**Kick-off memo: agricultural spray drone**

Contract spraying crews work fields too wet, steep or small for a tractor. They need a battery-powered, unmanned spray drone that two people can bring on a light truck. We plan 2,000 a year.

**Work**
- Carry 70 L of spray. Take-off mass with 70 L aboard may not exceed 150 kg, the limit of the crews' licence.
- Spray up to 40 L/min in total. Drop size must be adjustable in flight, from mist to about 300 µm, whatever the flow.
- Peak thrust of at least 1.3 times the take-off weight, for gusts.
- Show the liquid left in the tank during flight.
- Sense obstacles all round and hold height over the crop, by day and night.

**Power**
- Use the crews' air-cooled pack: 68.4 V, 45 Ah, 20 kg, 320 x 180 x 380 mm. Each narrow side has a 31 mm guide groove with a conical lock seat.
- Fly and spray for 5 minutes at full load, and land with a fifth of the charge left.
- One person swaps the pack in under a minute, without tools.

**Space**
- Take off from a 4 x 4 m pad.
- Pack down without tools to 1.5 x 1.25 m of truck bed. Whatever is unlocked for this must not be able to fly unlocked unnoticed.

**Environment**
- IP56. It is hosed down daily and lives with pesticide, fertiliser, mud and sun.
- The tank comes out for rinsing without tools.

**Cost**
- Factory cost of 6,000 dollars or less without the pack, tooling spread over three years.

Layout, materials, processes and suppliers are open. I want the mass budget and the loads on the structure first, because everything else hangs on them.

The designer's answer:

**1. Loads from the 150 kg limit.** 150 kg weighs 1,472 N. I design for 570 N of peak thrust at each of four rotors, 2,280 N in all. The dry budget is 74 kg, which leaves 76 kg for a brim-full tank. Landing loads on the legs have to be worked out.

**2. Four rotors, because the pad is 4 m.** The motors stand 1,717 mm apart across and 1,729 mm fore and aft. With 1,575 mm rotors the tips clear by 142 mm and the drone spans 3.3 m.
- Six such rotors in a ring span 5.0 m.
- Eight fit in a square ring at about 1.2 m each, but they fill the pad to its edge and need twice the motors, controllers and folding arms to pay for.

**3. Direct drive.** A reducer would add oil, wear and a seal. In the hover a rotor lifts about 380 N at 1,500 rpm with 30 N m: 30 x 157 rad/s = 4.7 kW. The peak takes 46 N m at 1,850 rpm. The motor is rated for exactly 30 and 46 N m, so cooling decides its margin. The bell has twelve vanes and six rim windows and draws air through the motor. Two 6005 bearings carry the shaft, and 570 N of axial load is under a tenth of their static rating.

**4. Thick blades in two shots.** The blades pivot 55 mm from the shaft and fold back along the arm. They are solid fibre-filled nylon, 15 mm thick at the eye. One shot that thick would sink and leave voids, so a core a third as thick is moulded first and a skin goes over it.

**5. Arms that pass each other.** The motors stand 810 mm out from corners that lie 800 mm apart. On vertical pins, the two arms of a side would fold into the same space. The pins therefore lean 18°: front arms rise as they fold through 125°, rear arms sink, and the folded motors lie about 400 mm apart in height. Plug-in arms lose, because power leads would be parted in the mud every day.

**6. A latch that stays tight.** At the butt face the thrust makes 570 N x 685 mm = 390 N m. I estimate that this pulls the latch bolt with 5.7 kN. An over-centre lever holds fourteen conical washers at 7.1 kN, so the faces should stay shut. A threaded collar could be left half tight. Here a Hall switch sees a magnet only when the lever is shut, and a sprung catch holds the lever there. Three more washers press the hinge with 7 kN. Their friction of 17 N m holds a folded arm, which weighs on the hinge with 13 N m. A bump on the road outdoes that, so two webbing straps are to come with the drone, and tie the folded arms of each side to the frame.

**7. Arm stiffness, a trade-off.** The carbon tube is 55 x 51 mm. Where it leaves its root it bears 570 N x 570 mm / 4,260 mm³ = 76 MPa. I estimate its modes at 19 to 29 Hz, inside the rotor's speed range. Raising 19 to 36 Hz takes 3.6 times the stiffness, an 84 mm tube at this wall, and every clamp and pod would grow with it. I keep 55 mm and balance each propeller to 0.05 g m, which leaves 0.8 N at 20 Hz. A gram of mud on a blade tip makes sixteen times that, so the flight controller lands the drone once vibration reaches that level. I find the level on the first drone, with a gram taped to one tip. If clean blades still shake the arms, they need the 84 mm tube.

**8. A frame round pack and tank.** Four pieces of one 40 x 70 mm extrusion form a rectangle with 350 mm between its sides, enough for the 320 mm pack. The weakest section is at the 28 mm cable hole under a side beam: 570 N x 695 mm / 7,400 mm³ = 54 MPa. The hole's edge bears up to three times that, 162 MPa, against a yield of 240 MPa in 6061-T6; its fatigue life has to be worked out. Moulded carbon would be lighter, but the cost aim rules it out. It also decides the corners: one symmetrical forging serves all four, and only the milling makes two hands.

**9. Tank ahead, pack behind.** 70 kg at 92 mm ahead of centre nearly balances 20 kg at 280 mm behind. The tank holds 76 L and rests on four 50 kg load cells, whose domes locate it. Its weight alone wouldn't hold it in a gust, so a webbing strap runs over it from beam to beam. The strap leaves it 2 mm of play, so the cells still weigh it and their 5 mm domes still locate it. The tank lifts out with its pumps once the strap's buckle, two couplings and the pump plugs are undone. Rotomoulding needs a far cheaper tool than blow moulding, which matters at 2,000 a year.

**10. Drop size apart from flow.** A pressure nozzle changes drop size with flow; a spinning disc sets it by speed. Two atomisers hang inboard of each rear motor, in its downwash. Each pump feeds one pair.
- Atomiser: at 10 L/min and 12,000 rpm the 56 mm disc takes 0.167 kg/s x 1,257 rad/s x (0.028 m)² = 0.16 N m. The finest mist, at 14,000 rpm, takes 0.19 at that flow. A motor rated for 0.15 would run a quarter over its rating there, so I take one rated for 0.25, which I estimate to be 130 g heavier. At 85% efficiency four of them then draw 27 A at 48 V, the pumps 12 A and the flow valves 2 A. That makes 41 A, so the sprayer's converter is rated for 50 A.
- Pump: 0.25 N m at 9,000 rpm is 236 W, from a 250 W motor.
- Camera tilt: a bought gimbal, 0.1 N m.

**11. Pack swap with both hands free.** Two index plungers stay out when pulled and twisted. The guide rails leave the pack 0.4 mm; the socket's contacts float 1.5 mm and so take no side load.

**12. Leads across the fold.** Busbars behind the rear beam feed a 16 mm² pair to each arm. An arm's power pair and signal lead share a 17 mm sheath with a loop under the corner. The loop can give 140 mm; folding takes 105. Plugs of different supplies are keyed apart. The sprayer's plus lead is fused at 40 A.

**Making**
- Corners, arm roots, motor bells: forged 6061, then machined.
- Controller cases, motor bases, leg sockets: die-cast A380, drafted, at 4 a drone.
- Brackets and plates: mostly laser-cut 5052, because most are needed once or twice a drone and press tools wouldn't pay. The latch lever, at 8,000 a year, is stamped.
- Nose, shoulders, chin and rear cover: moulded ASA, for the sun. Tee, pump and atomiser pieces: moulded PP-GF30, for the chemicals.
- Spouts: turned HDPE, welded to the HDPE tank.
- Bought: stators, magnets, bearings, arm tubes, pump and atomiser motors, sensors, plugs, tank strap, pack.

**Assembly**
1. Bond and bolt beams and corners in a squaring jig.
2. Fit the landing gear, then cradle, load cells, strap lugs, socket and busbars.
3. Build each arm with motor and controller; pin it on and set its latch.
4. Fit bulkhead, interface unit, sensors and covers.
5. Build tank and pumps as one, lower them in, and buckle the strap over them.
6. Connect hoses, fit balanced propellers, slide in the pack.

**Service:** the strainer comes out downward while a valve shuts the tank. Blades are changed in matched pairs, and the propeller is balanced again.

**Check against the brief**
- Tank for 70 L: met, 76 L brim full.
- 150 kg at take-off: missed on estimate. The pieces add up to 84.2 kg against the 74 kg budget, so 70 L makes 154.2 kg. Until weight comes out, the licence allows 65 L. At least 4.2 kg must come out. The four beams weigh only about 4 kg together, so corners and other pieces must give most of it. The frame's weakest section uses a fifth of its yield strength, but up to two thirds at the hole's edge; what stiffness thinning costs, and a budget for each assembly, have to be worked out.
- Thrust 1.3: to be tested. The blades' lift is an estimate; it gives 2,280 / 1,513 N = 1.5 at 154.2 kg.
- 40 L/min: missed at the low end of my estimate. A pump gives 18 to 21 L/min, which makes 36 to 42 in all. How much wider the bores after the pumps must be has to be worked out.
- Drop size: to be tested, with the atomiser's torque.
- Liquid left: to be tested in flight. The load cells weigh the tank, but gusts and vibration disturb them.
- Obstacles and height: to be tested. Lidar, three radars, camera and lamps are fitted.
- The given pack: met in size, 320 mm between cradle walls 344 mm apart and 31 mm grooves on 30 mm rails. Where its plug and lock seats lie has to be asked of the crews.
- 5 minutes: to be tested. I estimate 310 A for the hover and 30 A for the sprayer: 36 Ah / 340 A = 6.4 minutes.
- Pack swap: no tools; the time is to be tested.
- Pad: met, 3.3 m on 4 m, if the drone stands square; turned 45° it spans 4.01 m, so the pad needs a heading mark.
- Truck bed: met, about 1.3 x 1.1 m folded on 1.5 x 1.25 m, without tools. Without its pack the drone weighs 64 kg; how two people load it is still to be settled.
- Unlocked arm noticed: to be tested. Each arm's Hall switch reports to the flight controller, which is set to refuse a start until all four read shut.
- IP56: to be tested. Cooling air takes water through the motors, so the model still needs potted windings and sealed bearings.
- Pesticide, fertiliser and sun: to be tested on samples of each material.
- Tank out without tools: met; the strap's buckle, the couplings and the plugs open by hand.
- 2,000 a year: the processes above are chosen for it.
- Cost: not costed; parts, assembly and tooling must be priced before release. One beam profile, one corner forging, the rotomoulded tank and laser-cut brackets serve it.
- Also to be tested: the latch's pull, arm modes, motor cooling, and blade flutter, which I estimate from 2,600 rpm.

The lighter pieces, the wider bores, the motors' potting and sealed bearings, and the straps for the folded arms aren't in the model below yet; I hold its release for all four.

design.py (build123d, millimetres) builds the pieces and their assembly, and ends with product, the parts list, where each made piece names the folder of its shop programs. Its other words: bodies: what moves as one, the first standing still; joins: how the copies of a body hold; joints: a tree, each at 0 in the pose drawn; stops: copies that meet at the end of a range; cables: drawn only; order: each copy with the way it comes from, and how far; show: about six seconds of the product at work; limbs: a latch, tab or flap that bends as part of its piece; carries: the load of its use; yearly: how many are made in a year; spec: the ratings, loads, sizes and flows of such a product; drives: what moves each axis; tools: tool points with their payload; balances: it walks, flies, swims or balances. Part 1 of 5:

FILE: design.py
"""Agricultural spray drone: four folding arms, 70 L tank, four rotary atomisers. The nose points to -y."""

import math
from bisect import bisect
from collections import defaultdict
from contextlib import contextmanager
from functools import cache
from itertools import accumulate, product as pairs

from build123d import *


SIDES = (1, -1)
DRAFT, FORGE_DRAFT, SLEEVE_EDGE, LEAD_IN = 1, 3, 0.5, 1
SEAL_LEAD, SEAL_LEAD_ANGLE, SEAL_EDGE_R, SEAL_DRAFT = 1.3, 20, 0.3, 0.6  # lead-in to ISO 3601-2 for the 2 mm O-rings of pumps and atomisers, and the draft of their bores

# Centre frame
ARM_Z = 615
NODE_X, NODE_Y = 195, 400
BEAM_W, BEAM_H, BEAM_WEB, BEAM_FLANGE = 40, 70, 2, 6
BEAM_TOP, BEAM_BOTTOM = ARM_Z + BEAM_H / 2, ARM_Z - BEAM_H / 2
PLUG_FROM, PLUG_TO, PLUG_PLAY, PLUG_BOLT, PLUG_BOLT_Z = 25, 75, 0.4, 50, 16  # epoxy fills the play in a profile to EN 12020-2, so that no joint slips under 350 N m
PLUG_W, PLUG_H, PLUG_R = BEAM_W - 2 * BEAM_WEB - PLUG_PLAY, BEAM_H - 2 * BEAM_FLANGE - PLUG_PLAY, 2
SIDE_BEAM, CROSS_BEAM = 2 * (NODE_Y - PLUG_FROM), 2 * (NODE_X - PLUG_FROM)
BAY_BOLT_X, BAY_BOLT_Z = 126, 20
LOOM_Y, LOOM_HOLE, LOOM_BORE = 170, 28, 24
# Each arm's three leads cross the fold in one sheath. It is gripped in the root and at the side beam, slides in a guide in the corner,
# and hangs between them in a loop that can give 140 mm, of which folding takes 105.
SHEATH_D, SHEATH_GRIP, LOOM_CLIP, LOOP = 17, 0.4, (22, 250, -11), (250, 322, 440)  # the clip from the beam's underside; the loop's lower inner corner
GUIDE_WAIST, GUIDE_LENGTH, GUIDE_R = 22, 44, 46

# Arms: sizes along an arm count from the frame's corner
ARM_ANGLE, MOTOR_AT, TUBE_D, TUBE_WALL = 35, 810, 55, 2
BUTT_AT, FOLD_RANGE = 125, 125
FOLD_LEAN = 18  # front arms rise and rear arms sink as they fold, so that they pass
HEAD_FROM, HEAD_HALF, HEAD_HINGE, HEAD_LATCH = 84, 31, 61, -67
NECK_HALF, WINDOW, LEAD_BORE, LEAD_DEPTH = 32, (32, 80, 18), 36, 52
HINGE, PIN_D, PIN_HEAD, BUSH_D, KNUCKLE_R, KNUCKLE_HALF, FORK_HALF, FORK_PLAY = (-16, 48), 12, 20, 14, 13, 16, 17, 0.2
ROOT_D, ROOT_LENGTH, ROOT_FLOOR, ROOT_BORE, ROOT_SCREW = 66, 115, 15, TUBE_D + 0.1, 70
LATCH, LATCH_SLOT, LATCH_SWING, LUG_FACE, LUG_END, LUG_HALF, PLATE_T = (-14, -50), 10, 34, 14, -60, 23, 2
CAM_R, CAM_THROW, CAM_PAST, BARREL_D, BARREL_FLAT, EYE_BOLT = 15, 2, 15, 16, 6.5, 100
BARREL_AT = LUG_FACE + PLATE_T + CAM_R + CAM_THROW * math.cos(math.radians(CAM_PAST)) - 0.04
# The lever turns two eccentrics, on which rollers run in PTFE-lined bushes: nothing slides on the plate, and the lever's end takes 125 N, wet or dry.
# Shut, it holds fourteen conical washers at 7.1 kN, with 2.25 kN/mm. The hover pulls 3.8 kN and full thrust 5.7: 0.6 of wear or set is in hand.
LATCH_SPRING, LATCH_SPRINGS, SETTING_GAP = (8.4, 18, 2, 2.38), 14, 0.8  # bore, outside, thickness, fitted height; the setting nut catches the barrel when the cam lets go
SETTING_NUT = (8, 13, 4)  # thread, across flats, height; it stands free of load while the latch is shut, so it locks itself on the thread
LEVER_T, LEVER_R, LEVER_HALF, LEVER_BACK, LEVER_WEB, LEVER_FREE, LEVER_OPEN = 3, 6, 9.5, -19, (24, 135), 96, 103.5
LEVER_BEND, REAM_TIGHT = LEVER_BACK + LEVER_T + LEVER_R, 0.03
TRUNNION_D, CAM_D, CAM_FLAT, CAM_FLANGE, ROLLER_W, CAM_BUSH, CAM_PLAY, RUNNING_FIT = 10, 20, 8, (24, 1.2), 10, 1, 0.2, 0.03
HINGE_SLOT, LATCH_FLOOR, STOP_PIN_D = (-30, 28), -24, 5
CATCH_HALF, CATCH_WALL, CATCH_T, CATCH_HOOK, CATCH_BITE, CATCH_END, CATCH_OPEN = 6, 3, 2.5, -48.5, 2, -80, 7
CATCH_AT, HALL_D, HALL_LENGTH, HALL_TIP = ROOT_LENGTH + CATCH_HALF, 6, 36, -61.5

# Motor pod: heights count from the tube's axis
MOUNT_X, MOUNT_R, MOUNT_TOP, MOUNT_HALF, MOUNT_PAD, MOUNT_SLIT = (-42, 48), 32, 56, 54, 10, 2
MOUNT_PIN, CLAMP_X, CLAMP_Z, CLAMP_HALF = 30, (-26, 8), -39, 10
MOUNT_BORE, MOTOR_DOWEL, DOWEL_Y, DOWEL_DEEP = TUBE_D + 0.06, (4, 10), 38, 6
CLOCKING_HOLE = 4.3  # one dowel locates the motor in a reamed hole; the other only clocks it, in this drilled one
MOTOR_FEET = [(i * 28, j * 46) for i, j in pairs(SIDES, SIDES)]
BEARING, BEARING_SEAT = (25, 47, 12), 46.99  # 6005, shut in between the base's lip and the mount
BEARING_TOP, BASE_FLANGE, BASE_R, VENT_R = 106, 77, 70, 61
STATOR_BORE, STATOR_D, STACK, SLOTS, POLES = 96, 134, (86, 108), 36, 42
BELL_D, RING_BORE, RING_Z, BELL_TOP, PILOT_D = 150, 143, (82, 113), 129, 32
SHAFT_END, SHAFT_BORE = 43, 12
HUB_SCREWS = [(i * 16, j * 22) for i, j in pairs(SIDES, SIDES)]
ROTOR_D, PIVOT, HUB_T, BLADE_T, WASHER_T, BLADE_BUSH = 1575, 55, (6, 5), 15, 1, 16
BLADE_Z = BELL_TOP + HUB_T[0] + WASHER_T + BLADE_T / 2
BLADE_RANGE, BLADE_STEPS, EYE_R, BLADE_WASHER, BLADE_SPRING = (-109.5, 116), 49, 28, 32, 1.3  # the solid eye bears 42 MPa at 1850 rpm, and 28 in the hover
BLADE_CAMBER, BLADE_CONE = 0.04, 2  # a rotor lifts about 380 N with 30 N m at 1500 rpm, and 570 N with 46 N m at 1850; at this cone the spin takes the bending off the root
# The arms bend at 19 to 29 Hz, within the rotor's speeds, so each propeller is balanced to 0.05 g m (0.8 N at 20 Hz): its blades are paired to 0.2 g m
# on a moment scale, and trimmed on a balancing arbor by the washers under the pivots' nuts, none to three of 0.1 g m each
TRIM_WASHER = (8.4, 16, 1.6)
BLADE_ROWS = [(4, 42, 0, 13), (34, 50, 2, 13), (72, 68, 12, 13.5), (110, 96, 18, 13.5), (170, 114, 20.5, 12.5), (260, 112, 18.5, 11),
              (400, 97, 15, 8.8), (550, 76, 12.5, 6.5), (660, 58, 10.5, 4.7), (708, 43, 10, 3.6), (ROTOR_D / 2 - PIVOT, 22, 10, 2.4)]  # x, chord, pitch angle, thickness
CORE_SHARE, CORE_LEAST, CORE_COVER, CORE_END = 1 / 3, 1.5, 4.5, 590  # the blade's first shot: its share of the thickness, its thinnest, the skin at its nose and eye, and its reach
CORE_TAPER, PIP_D, PIP_ROWS, PIP_POINTS = (260, 650, 0.16), 3, slice(4, None, 3), (3, 6)  # from and to where the core narrows, by this share of the chord; its stand-offs, 46 apart
SHELL_WALL, SHELL_BOTTOM, SHELL_TOP, SHELL_STEP = 2.5, -52, 79, (-46, 50)
SHELL_ROWS = [(z, -75, out, -half, half, n, 0) for z, out, half, n in
              [(-56, 62, 44, 3), (-30, 83, 57, 2.9), (0, 94, 66, 2.7), (24, 96, 70, 2.5), (48, 87, 74, 2.3), (64, 79, 75.5, 2.1), (SHELL_TOP, 75, 75, 2)]]
SHELL_FACETS = [(38, -56), (65, 10), (66, 35), (74, 41), (78, 64), (78, 90)]
SHELL_SCREWS = [(12, MOUNT_TOP - MOUNT_PAD / 2, MOUNT_HALF), (28, -28, 30)]  # x, z, and the y of the seat

# Speed controller: z points away from the tube
ESC_AT, ESC_HALF, ESC_LID, ESC_FLOOR, ESC_WALL, ESC_FINS = 132, (80, 45), 2, 20, 3, 39
ESC_EARS = [(i * 32, j * 49.5) for i, j in pairs(SIDES, SIDES)]
ESC_FIN_X, ESC_BAND, ESC_LAMP = [*range(0, 77, 8), -49, -57], (-42, -6), -66  # the bus capacitors stand in the band
ESC_BOARD, ESC_BOARD_SCREWS, ESC_PAD, ESC_BRIDGE = (-74, 73, 38), [(x, y) for x in (-49, 8, 64) for y in (32, -32)], 1, (13, 59)
PHASES, PHASE_Z, PHASE_D, POWER_D, POWER_PITCH, SIGNAL_D, SENSOR_D = (16, 0, -16), 14, 6.5, 7.5, 8.6, 5, 3
ESC_POWER_X, ESC_SIGNAL_X, ESC_PHASE_X = 1, -7.5, 66
BOARD_T, SADDLE_GAP, SADDLE_T = 1.6, 0.4, 4

# Landing gear
LEG_D, LEG_WALL, LEG_X, LEG_SPLAY, LEG_KICK, LEG_BEND = 28, 2, 189, 10, 9, 60
LEG_STRAIGHT, FOOT, SKID_RISE, SKID_ANGLE = 135, 70, 60, 25
SOCKET_LENGTH, SOCKET_FLOOR, SOCKET_BOLT, SOCKET_SCREWS = 100, 7, 80, (-76, 11)
BRACE_D, BRACE_Z, BRACE_GAP = 25, 278, 0.4
BRACE_SCREWS, BRACE_EAR, BRACE_WALL = [(25.5, 20), (19, -20), (-21.5, 4)], 3.5, 3

# Nose
BULKHEAD_T, NOSE_WALL, NOSE_TOP, NOSE_BOTTOM = 2.5, 3, 750, 522
NOSE_PAD_T, NOSE_GAP = 2, 1.3  # the nose's rim stands on two foam pads
BAY_Y = -NODE_Y - BEAM_W / 2 - BULKHEAD_T
NOSE_ROWS = [(z, -half, half, -deep, deep, n, 0) for z, half, deep, n in
             [(515, 86, 214, 4.5), (560, 98, 217, 4.2), (600, 104, 218, 4), (650, 104, 217, 4), (675, 97, 213, 4), (702, 80, 206, 4.2), (728, 63, 201, 4.6), (756, 54, 199, 5)]]
NOSE_NOTCH, FACE_Y, FACE_HALF, FACE_TOP = (108, 657), -652, 62, 674
RADAR, RADAR_Z, RADAR_SCREWS = (74, 126, 44), 593, [(i * 22, j * 40) for i, j in pairs(SIDES, SIDES)]
LIDAR_D, LIDAR_H, LIDAR_Y, SPINE_SCREWS = 90, 117, -570, [(i * 18, y) for i in SIDES for y in (-465, -510)]
LIDAR_PILOT, LIDAR_SOCKET, LIDAR_SCREWS = 16, -38, [(i * 37, j * 14) for i, j in pairs(SIDES, SIDES)]  # the socket, off centre, lets it on one way only
BEZEL, BROW, CHEEK_RIB = (5.5, 2.5), (3, 4), [(70, 556), (81, 600), (82, 640), (74, 676)]  # wide and proud; the line of the rib on each cheek
SENSOR_SOCKET = (8, 10)  # each sealed unit has a keyed socket that reaches through its wall, and its lead is plugged in from inside
BRACKET_T, BRACKET_HALF, BRACKET_FLOOR, BRACKET_FOOT, BRACKET_SCREW_X = 4, 32, 526, 20, 24
CHIN_FLOOR, CHIN_WING, CHIN_WALL = 484, 506, 2.5
CHIN_SCREWS = [(i * 22, y) for i in SIDES for y in (-448, -535)]
LAMP_X, LAMP_Z, LAMP_SCREW, CAMERA_Y, CAMERA_Z, ALTIMETER_Y, LINK_Y = 50, 502, 8, -578, 424, -485, -437
SHOULDER_TOP, SHOULDER_WALL, SHOULDER_INNER = 659, 2.5, 105
SHOULDER_PLAN = [(60, -380), (60, -529), (118, -529, 4), (137, -541, 6), (190, -541, 8), (232, -521, 8), (246, -470, 10), (246, -402, 10), (224, -380, 10)]
SHOULDER_SCREWS, ANTENNA = [(113, -NODE_Y), (204, -420)], (170, -452)

# Interface unit
CASE_Z, CASE_HALF, CASE_H, CASE_WALL, CASE_BOARD, GASKET_T, GASKET_SET, LID_T = 604, (117, 50), 20, 2.5, 8, 2, 1.3, 2
CASE_LID_SCREWS = [*((x, j * 52) for x in range(-88, 89, 44) for j in SIDES), *((i * 119, y) for i in SIDES for y in (11, -32))]
MAIN_BOARD, MAIN_BOARD_SCREWS = (112, 45), [(x, y) for x in (-105, 0, 105) for y in (39, -39)]
MODULES, MODULE, MODULE_Y = {"Power module": -68, "Flight controller": 0, "RTK module": 68}, (62, 44, 16), 19
MODULE_SCREWS, MODULE_WINDOW = [(26, 17), (-26, -17)], (32, 10)
MODULE_KEY, MODULE_KEY_Y = (4, 7), 13  # each module's key pin has a hole only in its own bay, one way round; elsewhere it holds the plug 3 clear of the lid
MODULE_KEY_X = dict(zip(MODULES, (-12, 0, 12)))
PORTS = dict(zip(["front left", "rear left", "battery", "lamps", "lidar", "radar", "altimeter", "camera", "pumps", "payload", "rear right", "front right"], range(-99, 100, 18)))
PORT_Y, PORT_D, PORT_TOP = -23, 14, 48
PORT_KEYS = {"Signal plug": 0, "Battery plug": 45, "Pump plug": 90, "Front left plug": 135, "Front right plug": 180, "Rear left plug": 225, "Rear right plug": 270}  # the angle of its second key
PORT_PLUGS = {name: {"pumps": "Pump"}.get(name, name.capitalize() if f"{name.capitalize()} plug" in PORT_KEYS else "Signal") + " plug" for name in PORTS}  # ports that share a plug share their supply pins
COAX_X, COAX_HIGH = {"Flight controller": [0], "RTK module": [10, -10]}, 10  # SMA sockets on the modules

# Battery and its bay
BUS_VOLTS = 68.4
BATTERY, BATTERY_Y, BATTERY_Z = (320, 180, 380), 280, 372
CRADLE_T, CRADLE_HALF, CRADLE_SCREW, BATTERY_FEET = 2.5, 63, 34, 5
FOOT_X, FOOT_Y, BEARER, BEARER_R = 140, 50, (20, 15, 1.5), 2  # under each pair of feet a box section reaches from wall to wall
RAIL, RAIL_Z, RAIL_SCREWS, RAIL_PLAY = (16, 30), (380, 692), (410, 550), 0.4
# Each plunger's cone stops on the lower flank of a wider seat, short of its own stop, and so wedges the pack down on its feet.
PLUNGER_Z, PLUNGER_PIN, PLUNGER_STROKE, PLUNGER_REACH, PLUNGER_SPARE, PLUNGER_TIP, PLUNGER_CONE, SEAT_RISE = 674, 6, 8, 7, 1.5, 3, 15, 0.5
SOCKET_INSERT, SOCKET_FLOAT, GUIDE_PIN = (46, 13, 14), 1.5, (40, 8, 66)  # the contacts float further than the rails let the pack go; the guide pins' x, diameter and top
SOCKET_Y, SOCKET_HALF, SOCKET_TOP, SOCKET_SCREW_X, BUSBAR_T = NODE_Y + 34, 56, 684, 66, 5
GUARD_T, COMB_Z, COMB_T = 1, 588, 8
BUSBAR_STUDS, BUSBAR_LUGS = [(22, 668), (44, 668)], [(x, 632) for x in range(18, 91, 18)]
METER_X, METER_SCREW, SPRAY_SCREWS = 112, 28, [(i * 52, j * 36) for i, j in pairs(SIDES, SIDES)]
FUSE, FUSE_SCREW_X, FUSE_EAR, FUSE_LEAD_Z = (52, 24, 22), 44, 4, 565  # the sprayer's fuse, under the rear beam
TAIL_HALF, TAIL_Z, TAIL_DEPTH, TAIL_WALL, TAIL_RADAR_Z = 116, (566, 692), 48, 2.5, 628

# Tank and pumps
TANK_Y, TANK_HALF, TANK_WIDE, TANK_WALL = (-356, 172), 163, 205, 4
TANK_FLOOR, TANK_LEDGE, TANK_TOP, TANK_SUMP, TANK_RIB_X = 270, 672, 740, 230, 55
CELL_Y, CELL_X, CELL_SCREW, DIMPLE = (-240, 70), 178, 32, (20, 6)
CELL_T, CELL_RELIEF, SHOE_T, SHOE_HALF = 12, 2, 5, 55
STRAP_Y, STRAP_SCREW, STRAP_T, STRAP_PLAY, STRAP_LUG_T, STRAP_LUG_END = -85, 12, 2, 2, 2, 30  # the strap's play lets the load cells weigh the tank, and is less than their domes are high
NECK, NECK_D, NECK_TOP, OUTLET_Y, OUTLET_D, OUTLET_END = (120, -200), 100, 784, 25, 33.6, 206
PUMP_X, PUMP_Z, PUMP_D, PUMP_INLET, PUMP_OUTLET, TEE_HALF = 96, 164, 68, 27, -21, 62
PUMP_SCREWS = [(i * 25, j * 25) for i, j in pairs(SIDES, SIDES)]
PUMP_FOOT, PUMP_FOOT_SCREWS, PUMP_PLATE_T = 38, [(i * 10, z) for i in SIDES for z in (-24, -62)], 3  # the pumps hang on a plate, and the plate on four bosses under the sump
PUMP_BOSS_D, PUMP_BOSSES = 22, [(i * 38, y) for i in SIDES for y in (-5, -70)]

# Atomisers: z counts down from the bracket
NOZZLE_PITCH, SHELF_Z, SHELF_T, STEM, NOZZLE_D, NOZZLE_END, DISC_D = 190, -67, 3, 112, 64, -214, 56
JACKET_SCREW_R, JACKET_FLANGE = 34, 4
BOBBIN, BOBBINS = (10, 10), [(i * 12, j * 12) for i, j in pairs(SIDES, SIDES)]  # on these an atomiser swings at 7 Hz, well under the rotor's 18 to 31
BARB_LENGTH, BARB_STEP = 14, 0.7  # hose tails are 1 larger than the hose's bore
JACKET_FEED, STEM_PORTS = -18, {"hose": (-22, 15), "lead": (-50, 8)}  # height and diameter
DRIP_VALVE, DRIP_THREAD, FEED_BORE = (15, 20), (10, 6), 6.6  # a check valve on each atomiser keeps the hose full when the flow valve shuts
FEED_TIP = DRIP_VALVE[1] + BARB_LENGTH - STEM

STATIONS = {"front right": (1, -1, 20), "front left": (-1, -1, -8), "rear right": (1, 1, 0), "rear left": (-1, 1, 0)}


def sin(angle):
    return math.sin(math.radians(angle))


def cos(angle):
    return math.cos(math.radians(angle))


def tan(angle):
    return math.tan(math.radians(angle))


def polar(r, angle):
    return r * cos(angle), r * sin(angle)


def cut(shapes):
    add(shapes, mode=Mode.SUBTRACT)


def keep(shape):
    add(shape, mode=Mode.INTERSECT)


def figure(points):
    """A face in XY through corners (x, y); (x, y, r) rounds one."""
    ends = []
    for before, corner, after in zip(points[-1:] + points[:-1], points, points[1:] + points[:1]):
        p, r = Vector(*corner[:2]), corner[2] if len(corner) > 2 else 0
        a, b = (Vector(*before[:2]) - p).normalized(), (Vector(*after[:2]) - p).normalized()
        half = a.get_angle(b) / 2
        ends.append((p + a * (r / tan(half)), p + (a + b).normalized() * (r / sin(half) - r), p + b * (r / tan(half))) if r else (p,))
    edges = []
    for this, following in zip(ends, ends[1:] + ends[:1]):
        edges += [Edge.make_three_point_arc(*this)] if len(this) > 1 else []
        edges += [Edge.make_line(this[-1], following[0])] if (this[-1] - following[0]).length > 1e-6 else []
    return Face(Wire(edges))


def inset(points, d):
    """The same outline, moved inward by d."""
    turn = math.copysign(1, sum(a[0] * b[1] - b[0] * a[1] for a, b in zip(points, points[1:] + points[:1])))
    out = []
    for before, corner, after in zip(points[-1:] + points[:-1], points, points[1:] + points[:1]):
        p = Vector(*corner[:2])
        a, b = (p - Vector(*before[:2])).normalized(), (Vector(*after[:2]) - p).normalized()
        q = p + Vector(-a.Y - b.Y, a.X + b.X) * (turn * d / (1 + a.dot(b)))
        out.append((q.X, q.Y, *(max(r - math.copysign(1, turn * a.cross(b).Z) * d, 0.4) for r in corner[2:])))
    return out


def oblong(x0, x1, y0, y1, *r):
    return [(x0, y0, *r), (x1, y0, *r), (x1, y1, *r), (x0, y1, *r)]


def centred(x, y, *r):
    return oblong(-x, x, -y, y, *r)


def both(points):
    """An outline from its half at +x."""
    return points + [(-p[0], *p[1:]) for p in points[::-1] if p[0]]


def prism(points, z0, z1):
    return Solid.extrude(Pos(0, 0, z0) * figure(points), (0, 0, z1 - z0))


def stack(*levels):
    """A solid through outlines at heights: (z, corners)."""
    return Solid.make_loft([Pos(0, 0, z) * figure(points).outer_wire() for z, points in levels], ruled=True)


def drafted(points, z0, z1, angle=DRAFT):
    """The outline at z0, drawn in by the draft on its way to z1."""
    return stack((z0, points), (z1, inset(points, abs(z1 - z0) * tan(angle))))


def forged(points, half, angle=FORGE_DRAFT):
    """The outline on the parting plane, drafted both ways."""
    return stack(*((k * half, inset(points, abs(k) * half * tan(angle))) for k in (-1, 0, 1)))


def bent(line, t, r):
    """The section of a sheet t thick along a middle line, bent to the inner radius r."""
    sides = []
    for points in (line, line[::-1]):
        for k, p in enumerate(points):
            a, b = ((Vector(*points[n + 1]) - Vector(*points[n])).normalized() for n in (max(k - 1, 0), min(k, len(points) - 2)))
            q = Vector(*p) + Vector(-a.Y - b.Y, a.X + b.X) * (t / 2 / (1 + a.dot(b)))
            sides.append((q.X, q.Y, 0 if k in (0, len(points) - 1) else r + t * (a.cross(b).Z < 0)))
    return sides


def block(x0, x1, y0, y1, z0, z1):
    return Solid.make_box(abs(x1 - x0), abs(y1 - y0), abs(z1 - z0), Plane((min(x0, x1), min(y0, y1), min(z0, z1))))


def rod(a, b, d, end_d=None):
    plane, length = Plane(a, z_dir=Vector(b) - Vector(a)), (Vector(b) - Vector(a)).length
    return Solid.make_cylinder(d / 2, length, plane) if end_d in (None, d) else Solid.make_cone(d / 2, end_d / 2, length, plane)


def post(x, y, z0, z1, d, angle=0):
    """Upright round of diameter d at z0, drawn in by the angle on its way to z1."""
    return rod((x, y, z0), (x, y, z1), d, d - 2 * abs(z1 - z0) * tan(angle))


def lathe(profile):
    """A half section (r, z) in XZ, to revolve about Z."""
    return Plane.XZ * figure(profile)


def ring(bore, outside, z0, z1, edge=0):
    r0, r1 = bore / 2, outside / 2
    return lathe([(r0, z0), (r1 - edge, z0), (r1, z0 + edge), (r1, z1 - edge), (r1 - edge, z1), (r0, z1)] if edge else oblong(r0, r1, z0, z1))


def barbs(d):
    """A hose tail of two barbs, with its tip at z = 0."""
    r, root, pitch = d / 2, d / 2 - BARB_STEP, BARB_LENGTH / 2 - 1.5
    teeth = [p for z in (-2 * pitch, -pitch) for p in ((root, z - 0.3), (r, z), (r, z + 0.8))]
    return Solid.revolve(lathe([(0, -BARB_LENGTH), (root, -BARB_LENGTH), *teeth, (root, 0), (0, 0)]), 360, Axis.Z)


def seal_mouth(r, z, inward):
    """The start of a bore's half section, from the axis outside the face at z: a lead-in for an O-ring, with both edges rounded. inward: 1 if the bore runs up, -1 if down."""
    throat = r - SEAL_LEAD * tan(SEAL_DRAFT)
    mouth = throat + SEAL_LEAD * tan(SEAL_LEAD_ANGLE)
    return [(0, z - inward), (mouth + 1, z - inward), (mouth + 1, z), (mouth, z, SEAL_EDGE_R), (throat, z + inward * SEAL_LEAD, SEAL_EDGE_R)]


def spot(place, *point):
    return tuple((place * Pos(*point)).position)


def way(place, *direction):
    return tuple(Vector(spot(place, *direction)) - place.position)


CORE_DRILL = {3: 2.5, 4: 3.3, 5: 4.2, 6: 5, 8: 6.8, 10: 9, 12: 10.5}
PITCH = {3: 0.5, 4: 0.7, 5: 0.8, 6: 1, 8: 1.25, 10: 1, 12: 1.5}
UP, DOWN, RIGHT, LEFT, AFT, FORE = (0, 0, 1), (0, 0, -1), (1, 0, 0), (-1, 0, 0), (0, 1, 0), (0, -1, 0)


def hole(at, along, d, depth, place=Location(), **more):
    """A drilled hole; depth is to the drill's tip."""
    return dict(at=spot(place, *at), along=way(place, *along), d=d, depth=depth, **more)


def tapped(at, along, size, depth, place=Location()):
    return hole(at, along, CORE_DRILL[size], depth + 2 * PITCH[size] + size / 3, place, tap=size, tap_depth=depth, pitch=PITCH[size])


def bores(holes):
    out = []
    for h in holes:
        r, full = h.get("ream", h["d"]) / 2, h["depth"] - h["d"] / 2 / tan(59)
        thread = [(h["tap"] / 2, 0), (h["tap"] / 2, h["tap_depth"]), (r, h["tap_depth"])] if "tap" in h else [(h["countersink"] / 2, 0), (r, h["countersink"] / 2 - r)] if "countersink" in h else [(r, 0)]
        out.append(Plane(h["at"], z_dir=h["along"]) * Solid.revolve(lathe([(0, 0), *thread, (r, full), (0, h["depth"])]), 360, Axis.Z))
    return out


def drilled(blank, holes):
    with BuildPart() as piece:
        add(blank)
        cut(bores(holes))
    return piece.part


def section(x, y0, y1, high, n, mid, slope):
    """Half an oval across X, y0 to y1 wide at z = mid and reaching to z = high. n: 2 an ellipse, 5 nearly square. Its flanks lean in by slope."""
    y, half, rise, count = (y0 + y1) / 2, (y1 - y0) / 2, high - mid, 20
    turns = [k * math.pi / 400 for k in range(401)]
    heights = [abs(math.sin(t)) ** (2 / n) if 0 < k < 400 else 0 for k, t in enumerate(turns)]
    fine = [Vector(x, y + (half - slope * rise * r) * math.copysign(abs(math.cos(t)) ** (2 / n), math.cos(t)), mid + rise * r) for t, r in zip(turns, heights)]
    run = [0, *accumulate((b - a).length for a, b in zip(fine, fine[1:]))]
    spots = [(bisect(run, s := run[-1] * k / count) - 1, s) for k in range(1, count)]
    points = [fine[0], *(fine[i] + (fine[i + 1] - fine[i]) * ((s - run[i]) / (run[i + 1] - run[i])) for i, s in spots), fine[-1]]
    ways = [Vector(0, -slope, k).normalized() * (run[-1] / count) for k in SIDES]
    return Wire([Edge.make_spline(points, ways, parameters=list(range(count + 1)), scale=False), Edge.make_line((x, y0, mid), (x, y1, mid))])


def even(rows, count):
    """Rows at even steps of x, on curves that pass through the given ones and never overshoot them."""
    steps = [b[0] - a[0] for a, b in zip(rows, rows[1:])]
    rates = [[(v - u) / h for u, v in zip(a, b)] for a, b, h in zip(rows, rows[1:], steps)]
    slopes = [rates[0], *([2 * p * q / (p + q) if p * q > 0 else 0 for p, q in zip(a, b)] for a, b in zip(rates, rates[1:])), rates[-1]]
    out = []
    for i in range(count):
        x = rows[0][0] + i * sum(steps) / (count - 1)
        k = min(bisect([r[0] for r in rows], x), len(steps)) - 1
        t, h = (x - rows[k][0]) / steps[k], steps[k]
        out.append([(1 + 2 * t) * (1 - t) ** 2 * a + t * (1 - t) ** 2 * h * p + t * t * (3 - 2 * t) * b + t * t * (t - 1) * h * q for a, b, p, q in zip(rows[k], rows[k + 1], slopes[k], slopes[k + 1])])
    return out


def half_body(rows, wall, at):
    """A smooth half solid along X through rows (x, y0, y1, z0, z1, n, mid). With a wall: the room in it, which runs past its ends and its parting."""
    rows, wires = even(rows, 14), []
    for k, r in enumerate(rows):
        a, b = rows[max(k - 1, 0)], rows[min(k + 1, len(rows) - 1)]
        y0, y1, high = (r[i] + sign * wall * math.hypot(1, (b[i] - a[i]) / (b[0] - a[0])) for i, sign in ((1, 1), (2, -1), (4, -1)))
        wires.append(at * section(r[0] + bool(wall) * (k / 13 - 0.5), y0, y1, high, r[5], r[6] - bool(wall), tan(1.5)))
    return Solid.make_loft(wires)


def mirrored(piece, plane):
    with BuildPart() as twin:
        add(piece.mirror(plane))
    return twin.part


# ---- Nose, shoulders and chin

NOSE_PLANE = Plane((0, BAY_Y - NOSE_GAP, 0), x_dir=(0, 0, 1), z_dir=(0, -1, 0))
SPINE = Pos(0, BAY_Y, NOSE_TOP) * Rot(DRAFT, 0, 0)  # the nose's flat top, which falls forward by the draft
FRONT = Location(Plane.XZ)  # sketches seen from the front; their z runs forward
LIDAR_SEAT = SPINE * Pos(0, LIDAR_Y - BAY_Y, 0)
NOSE_HOLES = [*(hole((x, y, 1), DOWN, d, 5 + d / 3, LIDAR_SEAT) for x, y, d in [(0, 0, LIDAR_PILOT), (LIDAR_SOCKET, 0, SENSOR_SOCKET[0] + 0.2), *((x, y, 4.3) for x, y in LIDAR_SCREWS)]),
              *(hole((x, y - BAY_Y, 1), DOWN, 4.5, 7, SPINE) for x, y in SPINE_SCREWS)]
NOSE_FACE = both([(FACE_HALF - 4, 500), (FACE_HALF + 3, FACE_TOP - 10, 14), (0, FACE_TOP + 7, 90)])


@cache
def nose_skin(wall):
    """The nose as a solid, or the room in it."""
    with BuildPart() as skin:
        add(half_body(NOSE_ROWS, wall, NOSE_PLANE))
        add(FRONT * drafted(inset(NOSE_FACE, wall), -FACE_Y - 70, -FACE_Y - wall, 2))
        cut(SPINE * block(-150, 150, -300, 20, -wall, 60))
    return skin.part


def nose_openings():
    """The open bottom, and the notches by which the interface unit reaches under the shoulders."""
    deep, high = NOSE_NOTCH
    notch = [(BAY_Y + 10, 480), (BAY_Y + 10, high + 2), (BAY_Y - deep, high, 8), (BAY_Y - deep, 480)]
    return Pos(0, BAY_Y - deep, NOSE_BOTTOM + 0.5) * Rot(-DRAFT, 0, 0) * block(-150, 150, -200, 200, -60, 0), Plane.YZ * prism(notch, -200, 200)


@cache
def nose_moulding():
    face, window, rim = -FACE_Y, centred(RADAR[0] / 2 + 1, RADAR[1] / 2 + 1, 6), inset(NOSE_FACE, 2.8)
    cheek = [*((x + 1.6, z) for x, z in CHEEK_RIB), *((x - 1.6, z) for x, z in CHEEK_RIB[::-1])]
    with BuildPart() as nose:
        add(nose_skin(0))
        add(FRONT * (drafted(rim, face - 1, face + BROW[1], 5) - drafted(inset(rim, BROW[0]), face - 1, face + BROW[1], -5)))
        add(Pos(0, 0, RADAR_Z) * FRONT * drafted(inset(window, 1 - BEZEL[0]), face - 1, face + BEZEL[1], 10))
        add([FRONT * drafted([(i * x, z) for x, z in cheek], face - 62, face - 18, 0.7) & half_body(NOSE_ROWS, -1.5, NOSE_PLANE) for i in SIDES])
        cut(nose_skin(NOSE_WALL))
        cut(nose_openings())
        cut(Pos(0, 0, RADAR_Z) * FRONT * drafted(window, face + BEZEL[1], face - 6))
    return nose.part


@cache
def make_nose():
    return drilled(nose_moulding(), NOSE_HOLES)


@cache
def shoulder_skin(wall):
    brow = [(-370, 480), (-370, SHOULDER_TOP), (-486, SHOULDER_TOP, 30), (-560, SHOULDER_TOP - 14), (-560, 480)]
    with BuildPart() as skin:
        add(drafted(inset(SHOULDER_PLAN, wall - 1), 495 - wall, 665))
        keep(Plane.YZ * prism(inset(brow, wall), 0, 300))
    return skin.part


def shoulder_openings():
    """All but the front wall is a short lip; the front wall's hem rises toward the nose."""
    hem = [(40, 470), (40, 549), (200, 502, 8), (214, 506, 8), (228, 580), (236, 640), (270, 640), (270, 470)]
    return [FRONT * prism(hem, 300, 600), Plane.YZ * prism([(-517, 470), (-515.5, BEAM_TOP + 1.5), (-360, BEAM_TOP + 1.5), (-360, 470)], 40, 270), block(40, SHOULDER_INNER, -600, -360, 470, 700)]


@cache
def make_right_shoulder():
    with BuildPart() as cover:
        add(shoulder_skin(0))
        cut(shoulder_skin(SHOULDER_WALL))
        cut(shoulder_openings())
        for x, y in SHOULDER_SCREWS:
            add(post(x, y, SHOULDER_TOP - 1, BEAM_TOP, 14.5, 2))
            cut([post(x, y, SHOULDER_TOP, BEAM_TOP + 3, 10, 2), post(x, y, BEAM_TOP, SHOULDER_TOP, 4.5)])
        cut(post(*ANTENNA, SHOULDER_TOP - 5, SHOULDER_TOP, 10.4))
    return cover.part


@cache
def make_left_shoulder():
    return mirrored(make_right_shoulder(), Plane.YZ)


CHIN_PLAN = both([(68, FACE_Y + 2, 8), (84, -596, 30), (88, -426, 10)])
LAMP_SEAT = Pos(0, FACE_Y + 2, NOSE_BOTTOM) * Rot(90 + DRAFT, 0, 0) * Pos(0, LAMP_Z - NOSE_BOTTOM, 0)
CHIN_HOLES = [hole((i * LAMP_X + x, 0, 1), DOWN, d, 8, LAMP_SEAT) for i in SIDES for x, d in ((LAMP_SCREW, 3.4), (0, 6), (-LAMP_SCREW, 3.4))]
CHIN_UNITS = {"camera": (CAMERA_Y, 18), "altimeter": (ALTIMETER_Y, 20)}  # y, and half the pitch of its two screws


@cache
def chin_skin(wall):
    with BuildPart() as skin:
        add(drafted(inset(CHIN_PLAN, wall), NOSE_BOTTOM, CHIN_FLOOR + wall))
        add(drafted(inset(oblong(-184, 184, -523, -432, 14), wall), NOSE_BOTTOM, CHIN_WING + wall))
        fillet(skin.faces().sort_by(Axis.Z)[0].edges(), 4 - wall)
    return skin.part


@cache
def chin_moulding():
    with BuildPart() as chin:
        add(chin_skin(0))
        cut(chin_skin(CHIN_WALL))
        for x, y in CHIN_SCREWS:
            add(post(x, y, CHIN_FLOOR + 1, BRACKET_FLOOR, 16, DRAFT))
            cut([post(x, y, CHIN_FLOOR, BRACKET_FLOOR - 3, 11, DRAFT), post(x, y, CHIN_FLOOR, BRACKET_FLOOR, 4.5)])
        for y, half in CHIN_UNITS.values():
            cut([post(x, y, CHIN_FLOOR, CHIN_FLOOR + 5, d) for x, d in ((half, 3.4), (0, 9), (-half, 3.4))])
        cut(post(0, LINK_Y, CHIN_FLOOR, CHIN_FLOOR + 5, 10.5))  # the coaxial plug passes
    return chin.part


@cache
def make_chin():
    return drilled(chin_moulding(), CHIN_HOLES)


TAIL = Location(Plane((0, NODE_Y + BEAM_W / 2 + GUARD_T, 0), x_dir=(-1, 0, 0), z_dir=(0, 1, 0)))  # on the busbars' guard, behind the rear beam; y is the height
BAY_BOLTS = [(i * BAY_BOLT_X, ARM_Z + j * BAY_BOLT_Z) for i, j in pairs(SIDES, SIDES)]


@cache
def tail_skin(wall):
    with BuildPart() as skin:
        add(drafted(inset(oblong(-TAIL_HALF, TAIL_HALF, TAIL_Z[0] - 30, TAIL_Z[1], 18), wall), 0, TAIL_DEPTH - wall, 2))
        fillet(skin.faces().sort_by(Axis.Z)[-1].edges(), 8 - wall)
    return skin.part


@cache
def make_rear_cover():
    with BuildPart() as cover:
        add(tail_skin(0))
        add(drafted(oblong(-BAY_BOLT_X - 7, BAY_BOLT_X + 7, ARM_Z - BAY_BOLT_Z - 8, ARM_Z + BAY_BOLT_Z + 8, 6), 0, 3))
        cut(tail_skin(TAIL_WALL))
        cut(Plane.YZ * prism([(500, -5), (TAIL_Z[0] - 2, -5), (TAIL_Z[0], 60), (500, 60)], -200, 200))
        cut([post(x, y, 0, 3, 4.5) for x, y in BAY_BOLTS])
        cut([post(x, TAIL_RADAR_Z, TAIL_DEPTH - 4, TAIL_DEPTH, d) for x, d in ((30, 3.4), (0, 9), (-30, 3.4))])
    return cover.part


# ---- Motor pod and blades

SHELL_PLANE = Plane((0, 0, 0), x_dir=(0, 0, 1), z_dir=(0, 1, 0))
SHELL_HOLES = [hole((x, y, SHELL_BOTTOM - 1), UP, 11.5, 9) for x in range(-34, 42, 15) for y in (10, 27)]  # cooling air in, rain out


def shell_notch(grow=0):
    """Open to the parting, so that the shell goes on over the plugged phase leads."""
    deep, half = TUBE_D / 2 + PHASE_Z + 5, PHASES[0] + 5
    return Plane.YZ * prism(inset([(-5, -half - 1), (deep, -half, 4), (deep, half, 4), (-5, half + 1)], -grow), SHELL_STEP[0] - 3, SHELL_STEP[0] + 6)


@cache
def shell_skin(wall):
    x, z = SHELL_STEP
    facets = [(-10, SHELL_BOTTOM - 0.2), (SHELL_FACETS[0][0] + 1.7, SHELL_BOTTOM + 0.8, 6), *SHELL_FACETS[1:], (-10, 90)]
    with BuildPart() as skin:
        add(half_body(SHELL_ROWS, wall, SHELL_PLANE))
        keep(Plane.YZ * prism(inset(facets, wall), -120, 120))
        cut(FRONT * drafted(inset(oblong(-150, x + 1.5, -120, z + 1.5, 3), -wall), -85, 5))
    return skin.part


@cache
def shell_moulding():
    with BuildPart() as shell:
        add(shell_skin(0))
        cut(shell_skin(SHELL_WALL))
        for x, z, seat in SHELL_SCREWS:
            add(rod((x, seat, z), (x, 80, z), 12.6, 14) & shell_skin(SHELL_WALL / 2))
            cut([rod((x, seat + 3, z), (x, 80, z), 8.2, 9.4), rod((x, seat, z), (x, seat + 3, z), 4.5)])
        cut(rod((SHELL_STEP[0] - 3, 0, 0), (SHELL_STEP[0] + 6, 0, 0), TUBE_D + 1))
        cut(shell_notch())
    return shell.part


@cache
def make_left_pod_shell():
    return drilled(shell_moulding(), SHELL_HOLES)


@cache
def make_right_pod_shell():
    return mirrored(make_left_pod_shell(), Plane.XZ)


def blade_rise(x):
    return tan(BLADE_CONE) * (math.hypot(max(x - EYE_R, 0), 20) - 20) + 1e-5 * x * x


def blade_line(row, side, core=False):
    """Points from the leading to the trailing edge, of the blade or its core: side 1 the back, -1 the face, 0 the camber line.
    The section is thick forward, with its mass at 37% of the chord: even in moist nylon the blade is free of flutter to 2600 rpm."""
    x, chord, pitch, thick = row
    grown, out = sin(min(x, 120) * 0.75) ** 2, []  # the round shank grows into the aerofoil
    narrowed = CORE_TAPER[2] * max(x - CORE_TAPER[0], 0) / (CORE_TAPER[1] - CORE_TAPER[0])
    start, end = (CORE_COVER / chord, 0.9 - 0.24 * grown ** 2 - narrowed) if core else (0, 1)
    for t in (start + (end - start) * step for step in (0, 0.03, 0.1, 0.2, 0.33, 0.5, 0.7, 0.87, 1)):
        y = chord * (0.5 - 0.18 * grown - t) * cos(pitch)
        form = 0.9 + (thick - 0.9) * (3.5 * math.sqrt(t) * (1 - t) ** 2 * grown + math.sqrt(4 * t * (1 - t)) * (1 - grown))
        form = max(form * CORE_SHARE, CORE_LEAST) if core else form
        out.append(Vector(x, y, y * tan(pitch) + grown * chord * 4 * BLADE_CAMBER * t * (1 - t) + side * form / 2 + blade_rise(x)))
    return out


def blade_curve(points):
    return Edge.make_spline(points, parameters=[0, 1.5, 3, 4.3, 5.7, 7.4, 9.4, 11.1, 12.4])


def blade_rows(core=False):
    return [row for row in even(BLADE_ROWS, BLADE_STEPS) if row[0] < CORE_END or not core]


def aerofoil(core=False):
    wires = []
    for row in blade_rows(core):
        back, face = blade_line(row, 1, core), blade_line(row, -1, core)
        wires.append(Wire([blade_curve(back), Edge.make_line(back[-1], face[-1]), blade_curve(face), Edge.make_line(face[0], back[0])]))
    return Solid.make_loft(wires)


def blade_eye(r, levels):
    """Rounds (thickness, diameter), with a flat for the gate: the melt meets again outboard of the bush, where the eye has no load."""
    with BuildPart() as eye:
        add([post(0, 0, 0, k * thick / 2, d, 2) for k in SIDES for thick, d in levels])
        keep(forged(oblong(0.6 - r, 40, -40, 40), BLADE_T / 2, 0.6))
    return eye.part


@cache
def blade_outside():
    with BuildPart() as blade:
        add([blade_eye(EYE_R, [(BLADE_T - 1, 2 * EYE_R), (BLADE_T, BLADE_WASHER + 1)]), aerofoil()])
        cut(post(0, 0, -BLADE_T, BLADE_T, BLADE_BUSH + 0.2))
    return blade.part


# The blade is solid, but moulded in two shots of one nylon, so that neither is thick enough to sink or leave voids
@cache
def core_strip():
    with BuildPart() as core:
        add([blade_eye(EYE_R - CORE_COVER, [(BLADE_T * CORE_SHARE, 2 * (EYE_R - CORE_COVER))]), aerofoil(True)])
        cut(post(0, 0, -BLADE_T, BLADE_T, BLADE_BUSH + 0.2))
    return core.part


def core_pips():
    """Stand-offs on both faces of the core. They end flush with the skin, and hold the core in the middle of the second mould."""
    spots = [blade_line(row, 0, True)[k] for row in blade_rows(True)[PIP_ROWS] for k in PIP_POINTS]
    return [post(p.X, p.Y, p.Z, p.Z + k * 10, PIP_D, 1) for p, k in pairs(spots, SIDES)]


@cache
def make_ccw_blade_core():
    with BuildPart() as core:
        add(core_strip())
        skin = aerofoil()
        add([pip & skin for pip in core_pips()])
    return core.part


CORE_GATE = (0.6 + CORE_COVER - EYE_R, 5, 2.2)  # x, width, depth


def core_scar():
    """What the trimming leaves of the core's gate."""
    x, wide, deep = CORE_GATE
    return block(x - 0.2, x + 1, -wide / 2 - 0.1, wide / 2 + 0.1, -0.1, deep + 0.1)


@cache
def make_ccw_blade():
    with BuildPart() as blade:
        add(blade_outside())
        cut(core_strip() + core_scar())
        cut(core_pips())
    return blade.part


@cache
def make_cw_blade_core():
    return mirrored(make_ccw_blade_core(), Plane.XZ)


@cache
def make_cw_blade():
    return mirrored(make_ccw_blade(), Plane.XZ)


# ---- Speed controller

ESC_PLAN = [(ESC_HALF[0], -ESC_HALF[1], 6), (ESC_HALF[0], ESC_HALF[1], 6), (-60, ESC_HALF[1], 14), (-ESC_HALF[0], 33, 8), (-ESC_HALF[0], -33, 8), (-60, -ESC_HALF[1], 14)]
ESC_HOLES = [*(tapped((x, y, ESC_LID), UP, 5, 15) for x, y in ESC_EARS), *(tapped((x, y, ESC_FLOOR - ESC_PAD), UP, 3, 7.5) for x, y in ESC_BOARD_SCREWS),
             *(hole((ESC_HALF[0] + 1, y, PHASE_Z), (-1, 0, 0), 8, 8) for y in PHASES), hole((ESC_LAMP, 0, ESC_FLOOR + ESC_WALL + 1), DOWN, 6, 7)]


def eared(half):
    """The controller's outline with its four screw ears."""
    top = [p for x, y in sorted(ESC_EARS, reverse=True) if y > 0 for p in ((x + 11, ESC_HALF[1], 3), (x + half, y + half, 4), (x - half, y + half, 4), (x - 11, ESC_HALF[1], 3))]
    return [*ESC_PLAN[:2], *top, *ESC_PLAN[2:], *((x, -y, r) for x, y, r in top[::-1])]


def esc_band(wall):
    return drafted(inset(oblong(*ESC_BAND, -ESC_HALF[1] + 1.5, ESC_HALF[1] - 1.5, 5), wall + 0.3 * bool(wall)), ESC_FLOOR - 1, ESC_FINS + 1 - wall, 2.5)

@cache
def controller_casting():
    roof = ESC_FLOOR + ESC_WALL
    crown = [(-ESC_HALF[1] + 1, roof - 1), (ESC_HALF[1] - 1, roof - 1), (ESC_HALF[1] - 3, ESC_FINS, 9), (-ESC_HALF[1] + 3, ESC_FINS, 9)]
    with BuildPart() as case:
        add(drafted(ESC_PLAN, ESC_LID, roof, 1.5))
        add([drafted([(x + u, y + math.copysign(1, y) * v, *r) for u, v, *r in ((-5.2, -6), (5.2, -6), (5.2, 5.2, 5), (-5.2, 5.2, 5))], ESC_LID, 14, 2) for x, y in ESC_EARS])
        cut([post(x, y, ESC_LID, 14, 4.1, 2) for x, y in ESC_EARS])
        add([FRONT * prism([(x - 1.6, roof - 1), (x + 1.6, roof - 1), (x + 0.9, ESC_FINS + 1), (x - 0.9, ESC_FINS + 1)], -50, 50) & Plane.YZ * prism(crown, -90, 90) for x in ESC_FIN_X])
        add([esc_band(0), *(post(x, y, roof - 1, roof + 8, 8.4, 2) for x, y in ESC_BOARD_SCREWS)])
        cut([drafted(inset(ESC_PLAN, ESC_WALL), ESC_LID, ESC_FLOOR, 2.5), esc_band(ESC_WALL)])
        add([post(x, y, ESC_FLOOR, ESC_FLOOR - ESC_PAD, 7.5, 5) for x, y in ESC_BOARD_SCREWS])
    return case.part


@cache
def make_controller_case():
    return drilled(controller_casting(), ESC_HOLES)


def saddle_channel():
    return [rod((-120, 0, -TUBE_D / 2), (120, 0, -TUBE_D / 2), TUBE_D), Plane.YZ * prism(both([(TUBE_D / 2, -TUBE_D / 2), (TUBE_D / 2 + 0.6, 0)]), -120, 120)]


@cache
def make_controller_saddle():
    with BuildPart() as saddle:
        revolve(Pos(0, 0, -TUBE_D / 2) * figure(oblong(-90, 90, 0, TUBE_D / 2 + 3)), Axis((0, 0, -TUBE_D / 2), (1, 0, 0)), -180)
        add(Plane.YZ * prism(both([(TUBE_D / 2 + 3, -TUBE_D / 2), (TUBE_D / 2 + 3.6, -SADDLE_GAP)]), -90, 90))
        add(drafted(eared(6), -SADDLE_GAP, -SADDLE_GAP - SADDLE_T))
        keep(drafted(centred(ESC_HALF[0] - 0.5, 70), -SADDLE_GAP, -70))
        cut(saddle_channel())
        cut([post(x, y, 0, -10, 5.5) for x, y in ESC_EARS])
    return saddle.part


# ---- Tank

def tank_plan():
    """The tank's waist, with two ribs sunk in each end and two baffles sunk in each side at the load cells."""
    front, back, half = *TANK_Y, TANK_HALF
    baffles = [p for y in CELL_Y for p in ((half, y - 42, 18), (half - 24, y - 20, 12), (half - 24, y + 20, 12), (half, y + 42, 18))]
    fore, aft = ([(TANK_RIB_X - 18, y, 18), (TANK_RIB_X, y + deep, 8), (TANK_RIB_X + 18, y, 18)] for y, deep in ((front, 12), (back, -12)))
    return both([*fore, (half, front, 40), *baffles, (half, back, 40), *aft[::-1]])


def level(part, z):
    return part.edges().filter_by(lambda e: abs((e @ 0).Z - z) < 1e-4 and abs((e @ 0.5).Z - z) < 1e-4)


def flat_at(part, z):
    return part.faces().filter_by(Plane.XY).sort_by(lambda f: abs(f.center().Z - z))[0]


@cache
def tank_skin(wall):
    """The tank as a solid, or the room in it: 76 litres."""
    floor, ledge, top, slope = TANK_FLOOR + wall, TANK_LEDGE + wall, TANK_TOP - wall, wall * tan(15)
    with BuildPart() as skin:
        add(drafted(inset(tank_plan(), wall), ledge, floor, 0.7))
        add(drafted(inset(oblong(-TANK_WIDE, TANK_WIDE, TANK_Y[0] - 14, TANK_Y[1] + 14, 44), wall), ledge, top, 2))
        fillet(level(skin, floor), 9 - wall)
        fillet(level(skin, top), 16 - wall)
        fillet(flat_at(skin, ledge).outer_wire().edges(), 8 - wall)
        fillet(flat_at(skin, ledge).inner_wires()[0].edges(), 4 + wall)
        add(drafted(inset(oblong(-120, 120, OUTLET_Y - 200, OUTLET_Y + 120, 100), slope), floor, TANK_SUMP + wall, 60))
        cut([drafted(inset(oblong(-160, 160, y - 32, y + 32, 28), -slope), top, top - 8, 60) for y in (-300, -80, 70)])
        fillet(level(skin, top - 8), 8 + wall)
        cut([Pos(i * CELL_X, y, TANK_LEDGE + DIMPLE[1] - DIMPLE[0]) * Solid.make_sphere(DIMPLE[0] + wall) for i in SIDES for y in CELL_Y])
    return skin.part


# The two spouts and the pumps' bosses are turned and spin-welded to the tank
SPOUTS = {"filler neck": (NECK_D, NECK_TOP - TANK_TOP, 5.5, 84, 92), "outlet boss": (OUTLET_D, TANK_SUMP - OUTLET_END, 1, 25, 30)}  # outside, height, plain nose, bore, pilot
SPOUT_PITCH, SPOUT_FLANGE, SPOUT_LIP = 3, 4, 5
RUN_OUT = 1.5 * SPOUT_PITCH
OUTLET_GROOVE = (30.8, 15, 17.65)  # for an O-ring 30 x 2: its root, and its sides below the skin
VALVE_BORE, VALVE_STEP, VALVE_BARB = 24, 10, 0.4  # the tank valve's collar stops on this step, and its barb hooks over the boss's inner end
TANK_HOLES = [hole((*NECK, TANK_TOP), DOWN, SPOUTS["filler neck"][-1], 36), hole((0, OUTLET_Y, TANK_SUMP), UP, SPOUTS["outlet boss"][-1], 18)]


@cache
def make_tank():
    with BuildPart() as tank:
        add(tank_skin(0))
        cut(tank_skin(TANK_WALL))
        cut(bores(TANK_HOLES))
    return tank.part


def spout_profiles(name):
    """Its outer end and its pilot, each from the free end; z = 0 on the tank's skin."""
    d, high, nose, bore, pilot = SPOUTS[name]
    r = d / 2
    return ([(r - 2, high), (r - 2, high - nose), (r, high - nose - 2), (r, SPOUT_FLANGE), (r + SPOUT_LIP, SPOUT_FLANGE), (r + SPOUT_LIP, 0)],
            [(pilot / 2 - 0.8, -TANK_WALL), (pilot / 2 - 0.05, 1 - TANK_WALL), (pilot / 2 - 0.05, 0), (r + SPOUT_LIP, 0)])


@cache
def spout(name):
    (outer, inner), bore = spout_profiles(name), SPOUTS[name][3] / 2
    with BuildPart() as tube:
        revolve(lathe([(bore, outer[0][1]), *outer[:-1], *inner[::-1], (bore, -TANK_WALL)]), Axis.Z)
    return tube.part


def make_filler_neck():
    return spout("filler neck")


@cache
def make_outlet_boss():
    with BuildPart() as boss:
        add(spout("outlet boss"))
        revolve(ring(VALVE_BORE, VALVE_BORE + 2, -TANK_WALL, VALVE_STEP), Axis.Z)
        revolve(ring(OUTLET_GROOVE[0], OUTLET_D + 2, *OUTLET_GROOVE[1:]), Axis.Z, mode=Mode.SUBTRACT)
    return boss.part


PUMP_PLATE_Z = PUMP_Z + PUMP_FOOT
PUMP_BOSS_H, PUMP_BOSS_HOLES = TANK_SUMP - PUMP_PLATE_Z - PUMP_PLATE_T, [hole((0, 0, 0), UP, 3.2, 17)]


@cache
def make_pump_boss():
    return drilled(turned(ring(0, PUMP_BOSS_D, 0, PUMP_BOSS_H, SLEEVE_EDGE)), PUMP_BOSS_HOLES)


CAP_SKIRT, CAP_SEAT, CAP_RIBS, THREAD_DEPTH = 24, 2, 12, 0.54 * SPOUT_PITCH
CAP_GASKET_T, CAP_GASKET_SET = 2, 1.6
CAP_CROWN, CAP_TOP, CAP_WALL = 18, 12, 3
VENT_HOLE, VENT_NECK, VENT_GROOVE, VENT_FLANGE = 12.2, 12.6, 2.7, 24  # the cap squeezes the rubber breather's neck, and its lips squeeze the cap


@cache
def cap_moulding():
    r, core = NECK_D / 2, NECK_D / 2 - THREAD_DEPTH
    with BuildPart() as cap:
        revolve(lathe([(VENT_HOLE / 2, CAP_TOP), (CAP_CROWN, CAP_TOP), (r + 2.2, 4.5, 3), (r + 2.8, -CAP_SKIRT), (core + 0.2, -CAP_SKIRT), (core - 0.05, CAP_SEAT), (r - 8, CAP_SEAT), (r - 8.2, 3.4),
                       (CAP_CROWN, CAP_TOP - CAP_WALL), (VENT_HOLE / 2, CAP_TOP - CAP_WALL)]), Axis.Z)
        with PolarLocations(r + 3.4, CAP_RIBS):
            add(drafted(centred(2.4, 1.5, 1), -CAP_SKIRT, 1))
    return cap.part


@cache
def make_tank_cap():
    with BuildPart() as cap:
        add(cap_moulding())
        cut(post(0, 0, -CAP_SKIRT, CAP_SEAT - RUN_OUT, NECK_D))
    return cap.part


# ---- Centre frame

BEAM_SECTION, BEAM_HOLLOW = centred(BEAM_W / 2, BEAM_H / 2, 2), centred(BEAM_W / 2 - BEAM_WEB, BEAM_H / 2 - BEAM_FLANGE, 1.5)
SIDE_BEAM_HOLES = [
    *(hole((BEAM_W / 2, j * (NODE_Y - PLUG_BOLT), k * PLUG_BOLT_Z), (-1, 0, 0), 6.2, BEAM_W + 4) for j, k in pairs(SIDES, SIDES)),
    *(tapped((0, BATTERY_Y + j * CRADLE_SCREW, BEAM_H / 2), DOWN, 6, BEAM_FLANGE + 2.5) for j in SIDES),
    *(tapped((0, y + j * CELL_SCREW, BEAM_H / 2), DOWN, 5, BEAM_FLANGE + 2) for y in CELL_Y for j in SIDES),
    *(tapped((0, STRAP_Y + j * STRAP_SCREW, BEAM_H / 2), DOWN, 5, BEAM_FLANGE + 2) for j in SIDES),
    *(tapped((0, j * LOOM_CLIP[1], -BEAM_H / 2), UP, 5, BEAM_FLANGE + 2) for j in SIDES),
    *(hole((0, j * LOOM_Y, -BEAM_H / 2), UP, LOOM_HOLE, 16) for j in SIDES)]
CROSS_BEAM_HOLES = [
    *(hole((i * (NODE_X - PLUG_BOLT), BEAM_W / 2, k * PLUG_BOLT_Z), (0, -1, 0), 6.2, BEAM_W + 4) for i, k in pairs(SIDES, SIDES)),
    *(hole((x, BEAM_W / 2, z - ARM_Z), (0, -1, 0), 4.5, BEAM_W + 4) for x, z in BAY_BOLTS),
    *(tapped((i * (LEG_X + SOCKET_SCREWS[0]), j * SOCKET_SCREWS[1], -BEAM_H / 2), UP, 6, BEAM_FLANGE + 2.5) for i, j in pairs(SIDES, SIDES)),
    *(tapped((i * FUSE_SCREW_X, 0, -BEAM_H / 2), UP, 4, BEAM_FLANGE + 2) for i in SIDES),
    *(tapped((i * x, 0, BEAM_H / 2), DOWN, size, BEAM_FLANGE + 2) for i in SIDES for x, size in ((SOCKET_SCREW_X, 5), (SHOULDER_SCREWS[0][0], 4)))]


@cache
def make_side_beam():
    with BuildPart() as beam:
        extrude(Plane.XZ * (figure(BEAM_SECTION) - figure(BEAM_HOLLOW)), SIDE_BEAM / 2, both=True)
        cut(bores(SIDE_BEAM_HOLES))
    return beam.part


@cache
def make_cross_beam():
    with BuildPart() as beam:
        extrude(Plane.YZ * (figure(BEAM_SECTION) - figure(BEAM_HOLLOW)), CROSS_BEAM / 2, both=True)
        cut(bores(CROSS_BEAM_HOLES))
    return beam.part


# The right corner lies as at the front of the aircraft; turned over, it serves at the rear.
ALONG_ARM = Rot(0, 0, -ARM_ANGLE)
HEAD = ALONG_ARM * Pos(BUTT_AT, 0, 0) * Rot(FOLD_LEAN, 0, 0)  # on the butt face; z along the hinge pin
PLUGS = [Plane((-PLUG_FROM, 0, 0), x_dir=(0, -1, 0), z_dir=(-1, 0, 0)), Plane((0, PLUG_FROM, 0), x_dir=(-1, 0, 0), z_dir=(0, 1, 0))]
HEAD_OUTLINE = oblong(HEAD_LATCH, HEAD_HINGE, -HEAD_HALF, HEAD_HALF, 4)
HINGE_GAP = oblong(HINGE_SLOT[1], 100, -FORK_HALF, FORK_HALF + FORK_PLAY, 6.5)
LATCH_GAP = oblong(-100, LATCH[1] + 15, -LATCH_SLOT / 2, LATCH_SLOT / 2, LATCH_SLOT / 2)
STOP_PIN = spot(Pos(*LATCH) * Rot(0, 0, -LATCH_SWING), 10.5, -4 - STOP_PIN_D / 2)[:2]
CORNER_HOLES = [
    hole((*HINGE, HEAD_HALF), DOWN, PIN_HEAD - 0.25, HEAD_HALF, HEAD, ream=PIN_HEAD),
    hole((*HINGE, HEAD_HALF), DOWN, PIN_D - 0.2, 2 * HEAD_HALF + 6, HEAD, ream=PIN_D),
    hole((*LATCH, HEAD_HALF), DOWN, 7.8, 2 * HEAD_HALF + 5, HEAD, ream=8 - REAM_TIGHT, countersink=8 + LEAD_IN),
    *(hole((*STOP_PIN, k * HEAD_HALF), (0, 0, -k), STOP_PIN_D - 0.2, HEAD_HALF, HEAD, ream=STOP_PIN_D - REAM_TIGHT, countersink=STOP_PIN_D + LEAD_IN) for k in SIDES),
    *(hole((-PLUG_W / 2, k * PLUG_BOLT_Z, PLUG_BOLT - PLUG_FROM), (1, 0, 0), 6.2, BEAM_W, Location(plug)) for plug in PLUGS for k in SIDES),
    *(tapped((LEG_X - NODE_X + sin(LEG_SPLAY), 0, k * (BEAM_H / 2 + cos(LEG_SPLAY))), (-sin(LEG_SPLAY), 0, -k * cos(LEG_SPLAY)), 8, 17) for k in SIDES),
    *(hole((BAY_BOLT_X - NODE_X, PLUG_W / 2, k * BAY_BOLT_Z), (0, -1, 0), 4.5, BEAM_W) for k in SIDES),
    tapped((SHOULDER_SCREWS[1][0] - NODE_X, SHOULDER_SCREWS[1][1] + NODE_Y, BEAM_H / 2), DOWN, 4, 9)]
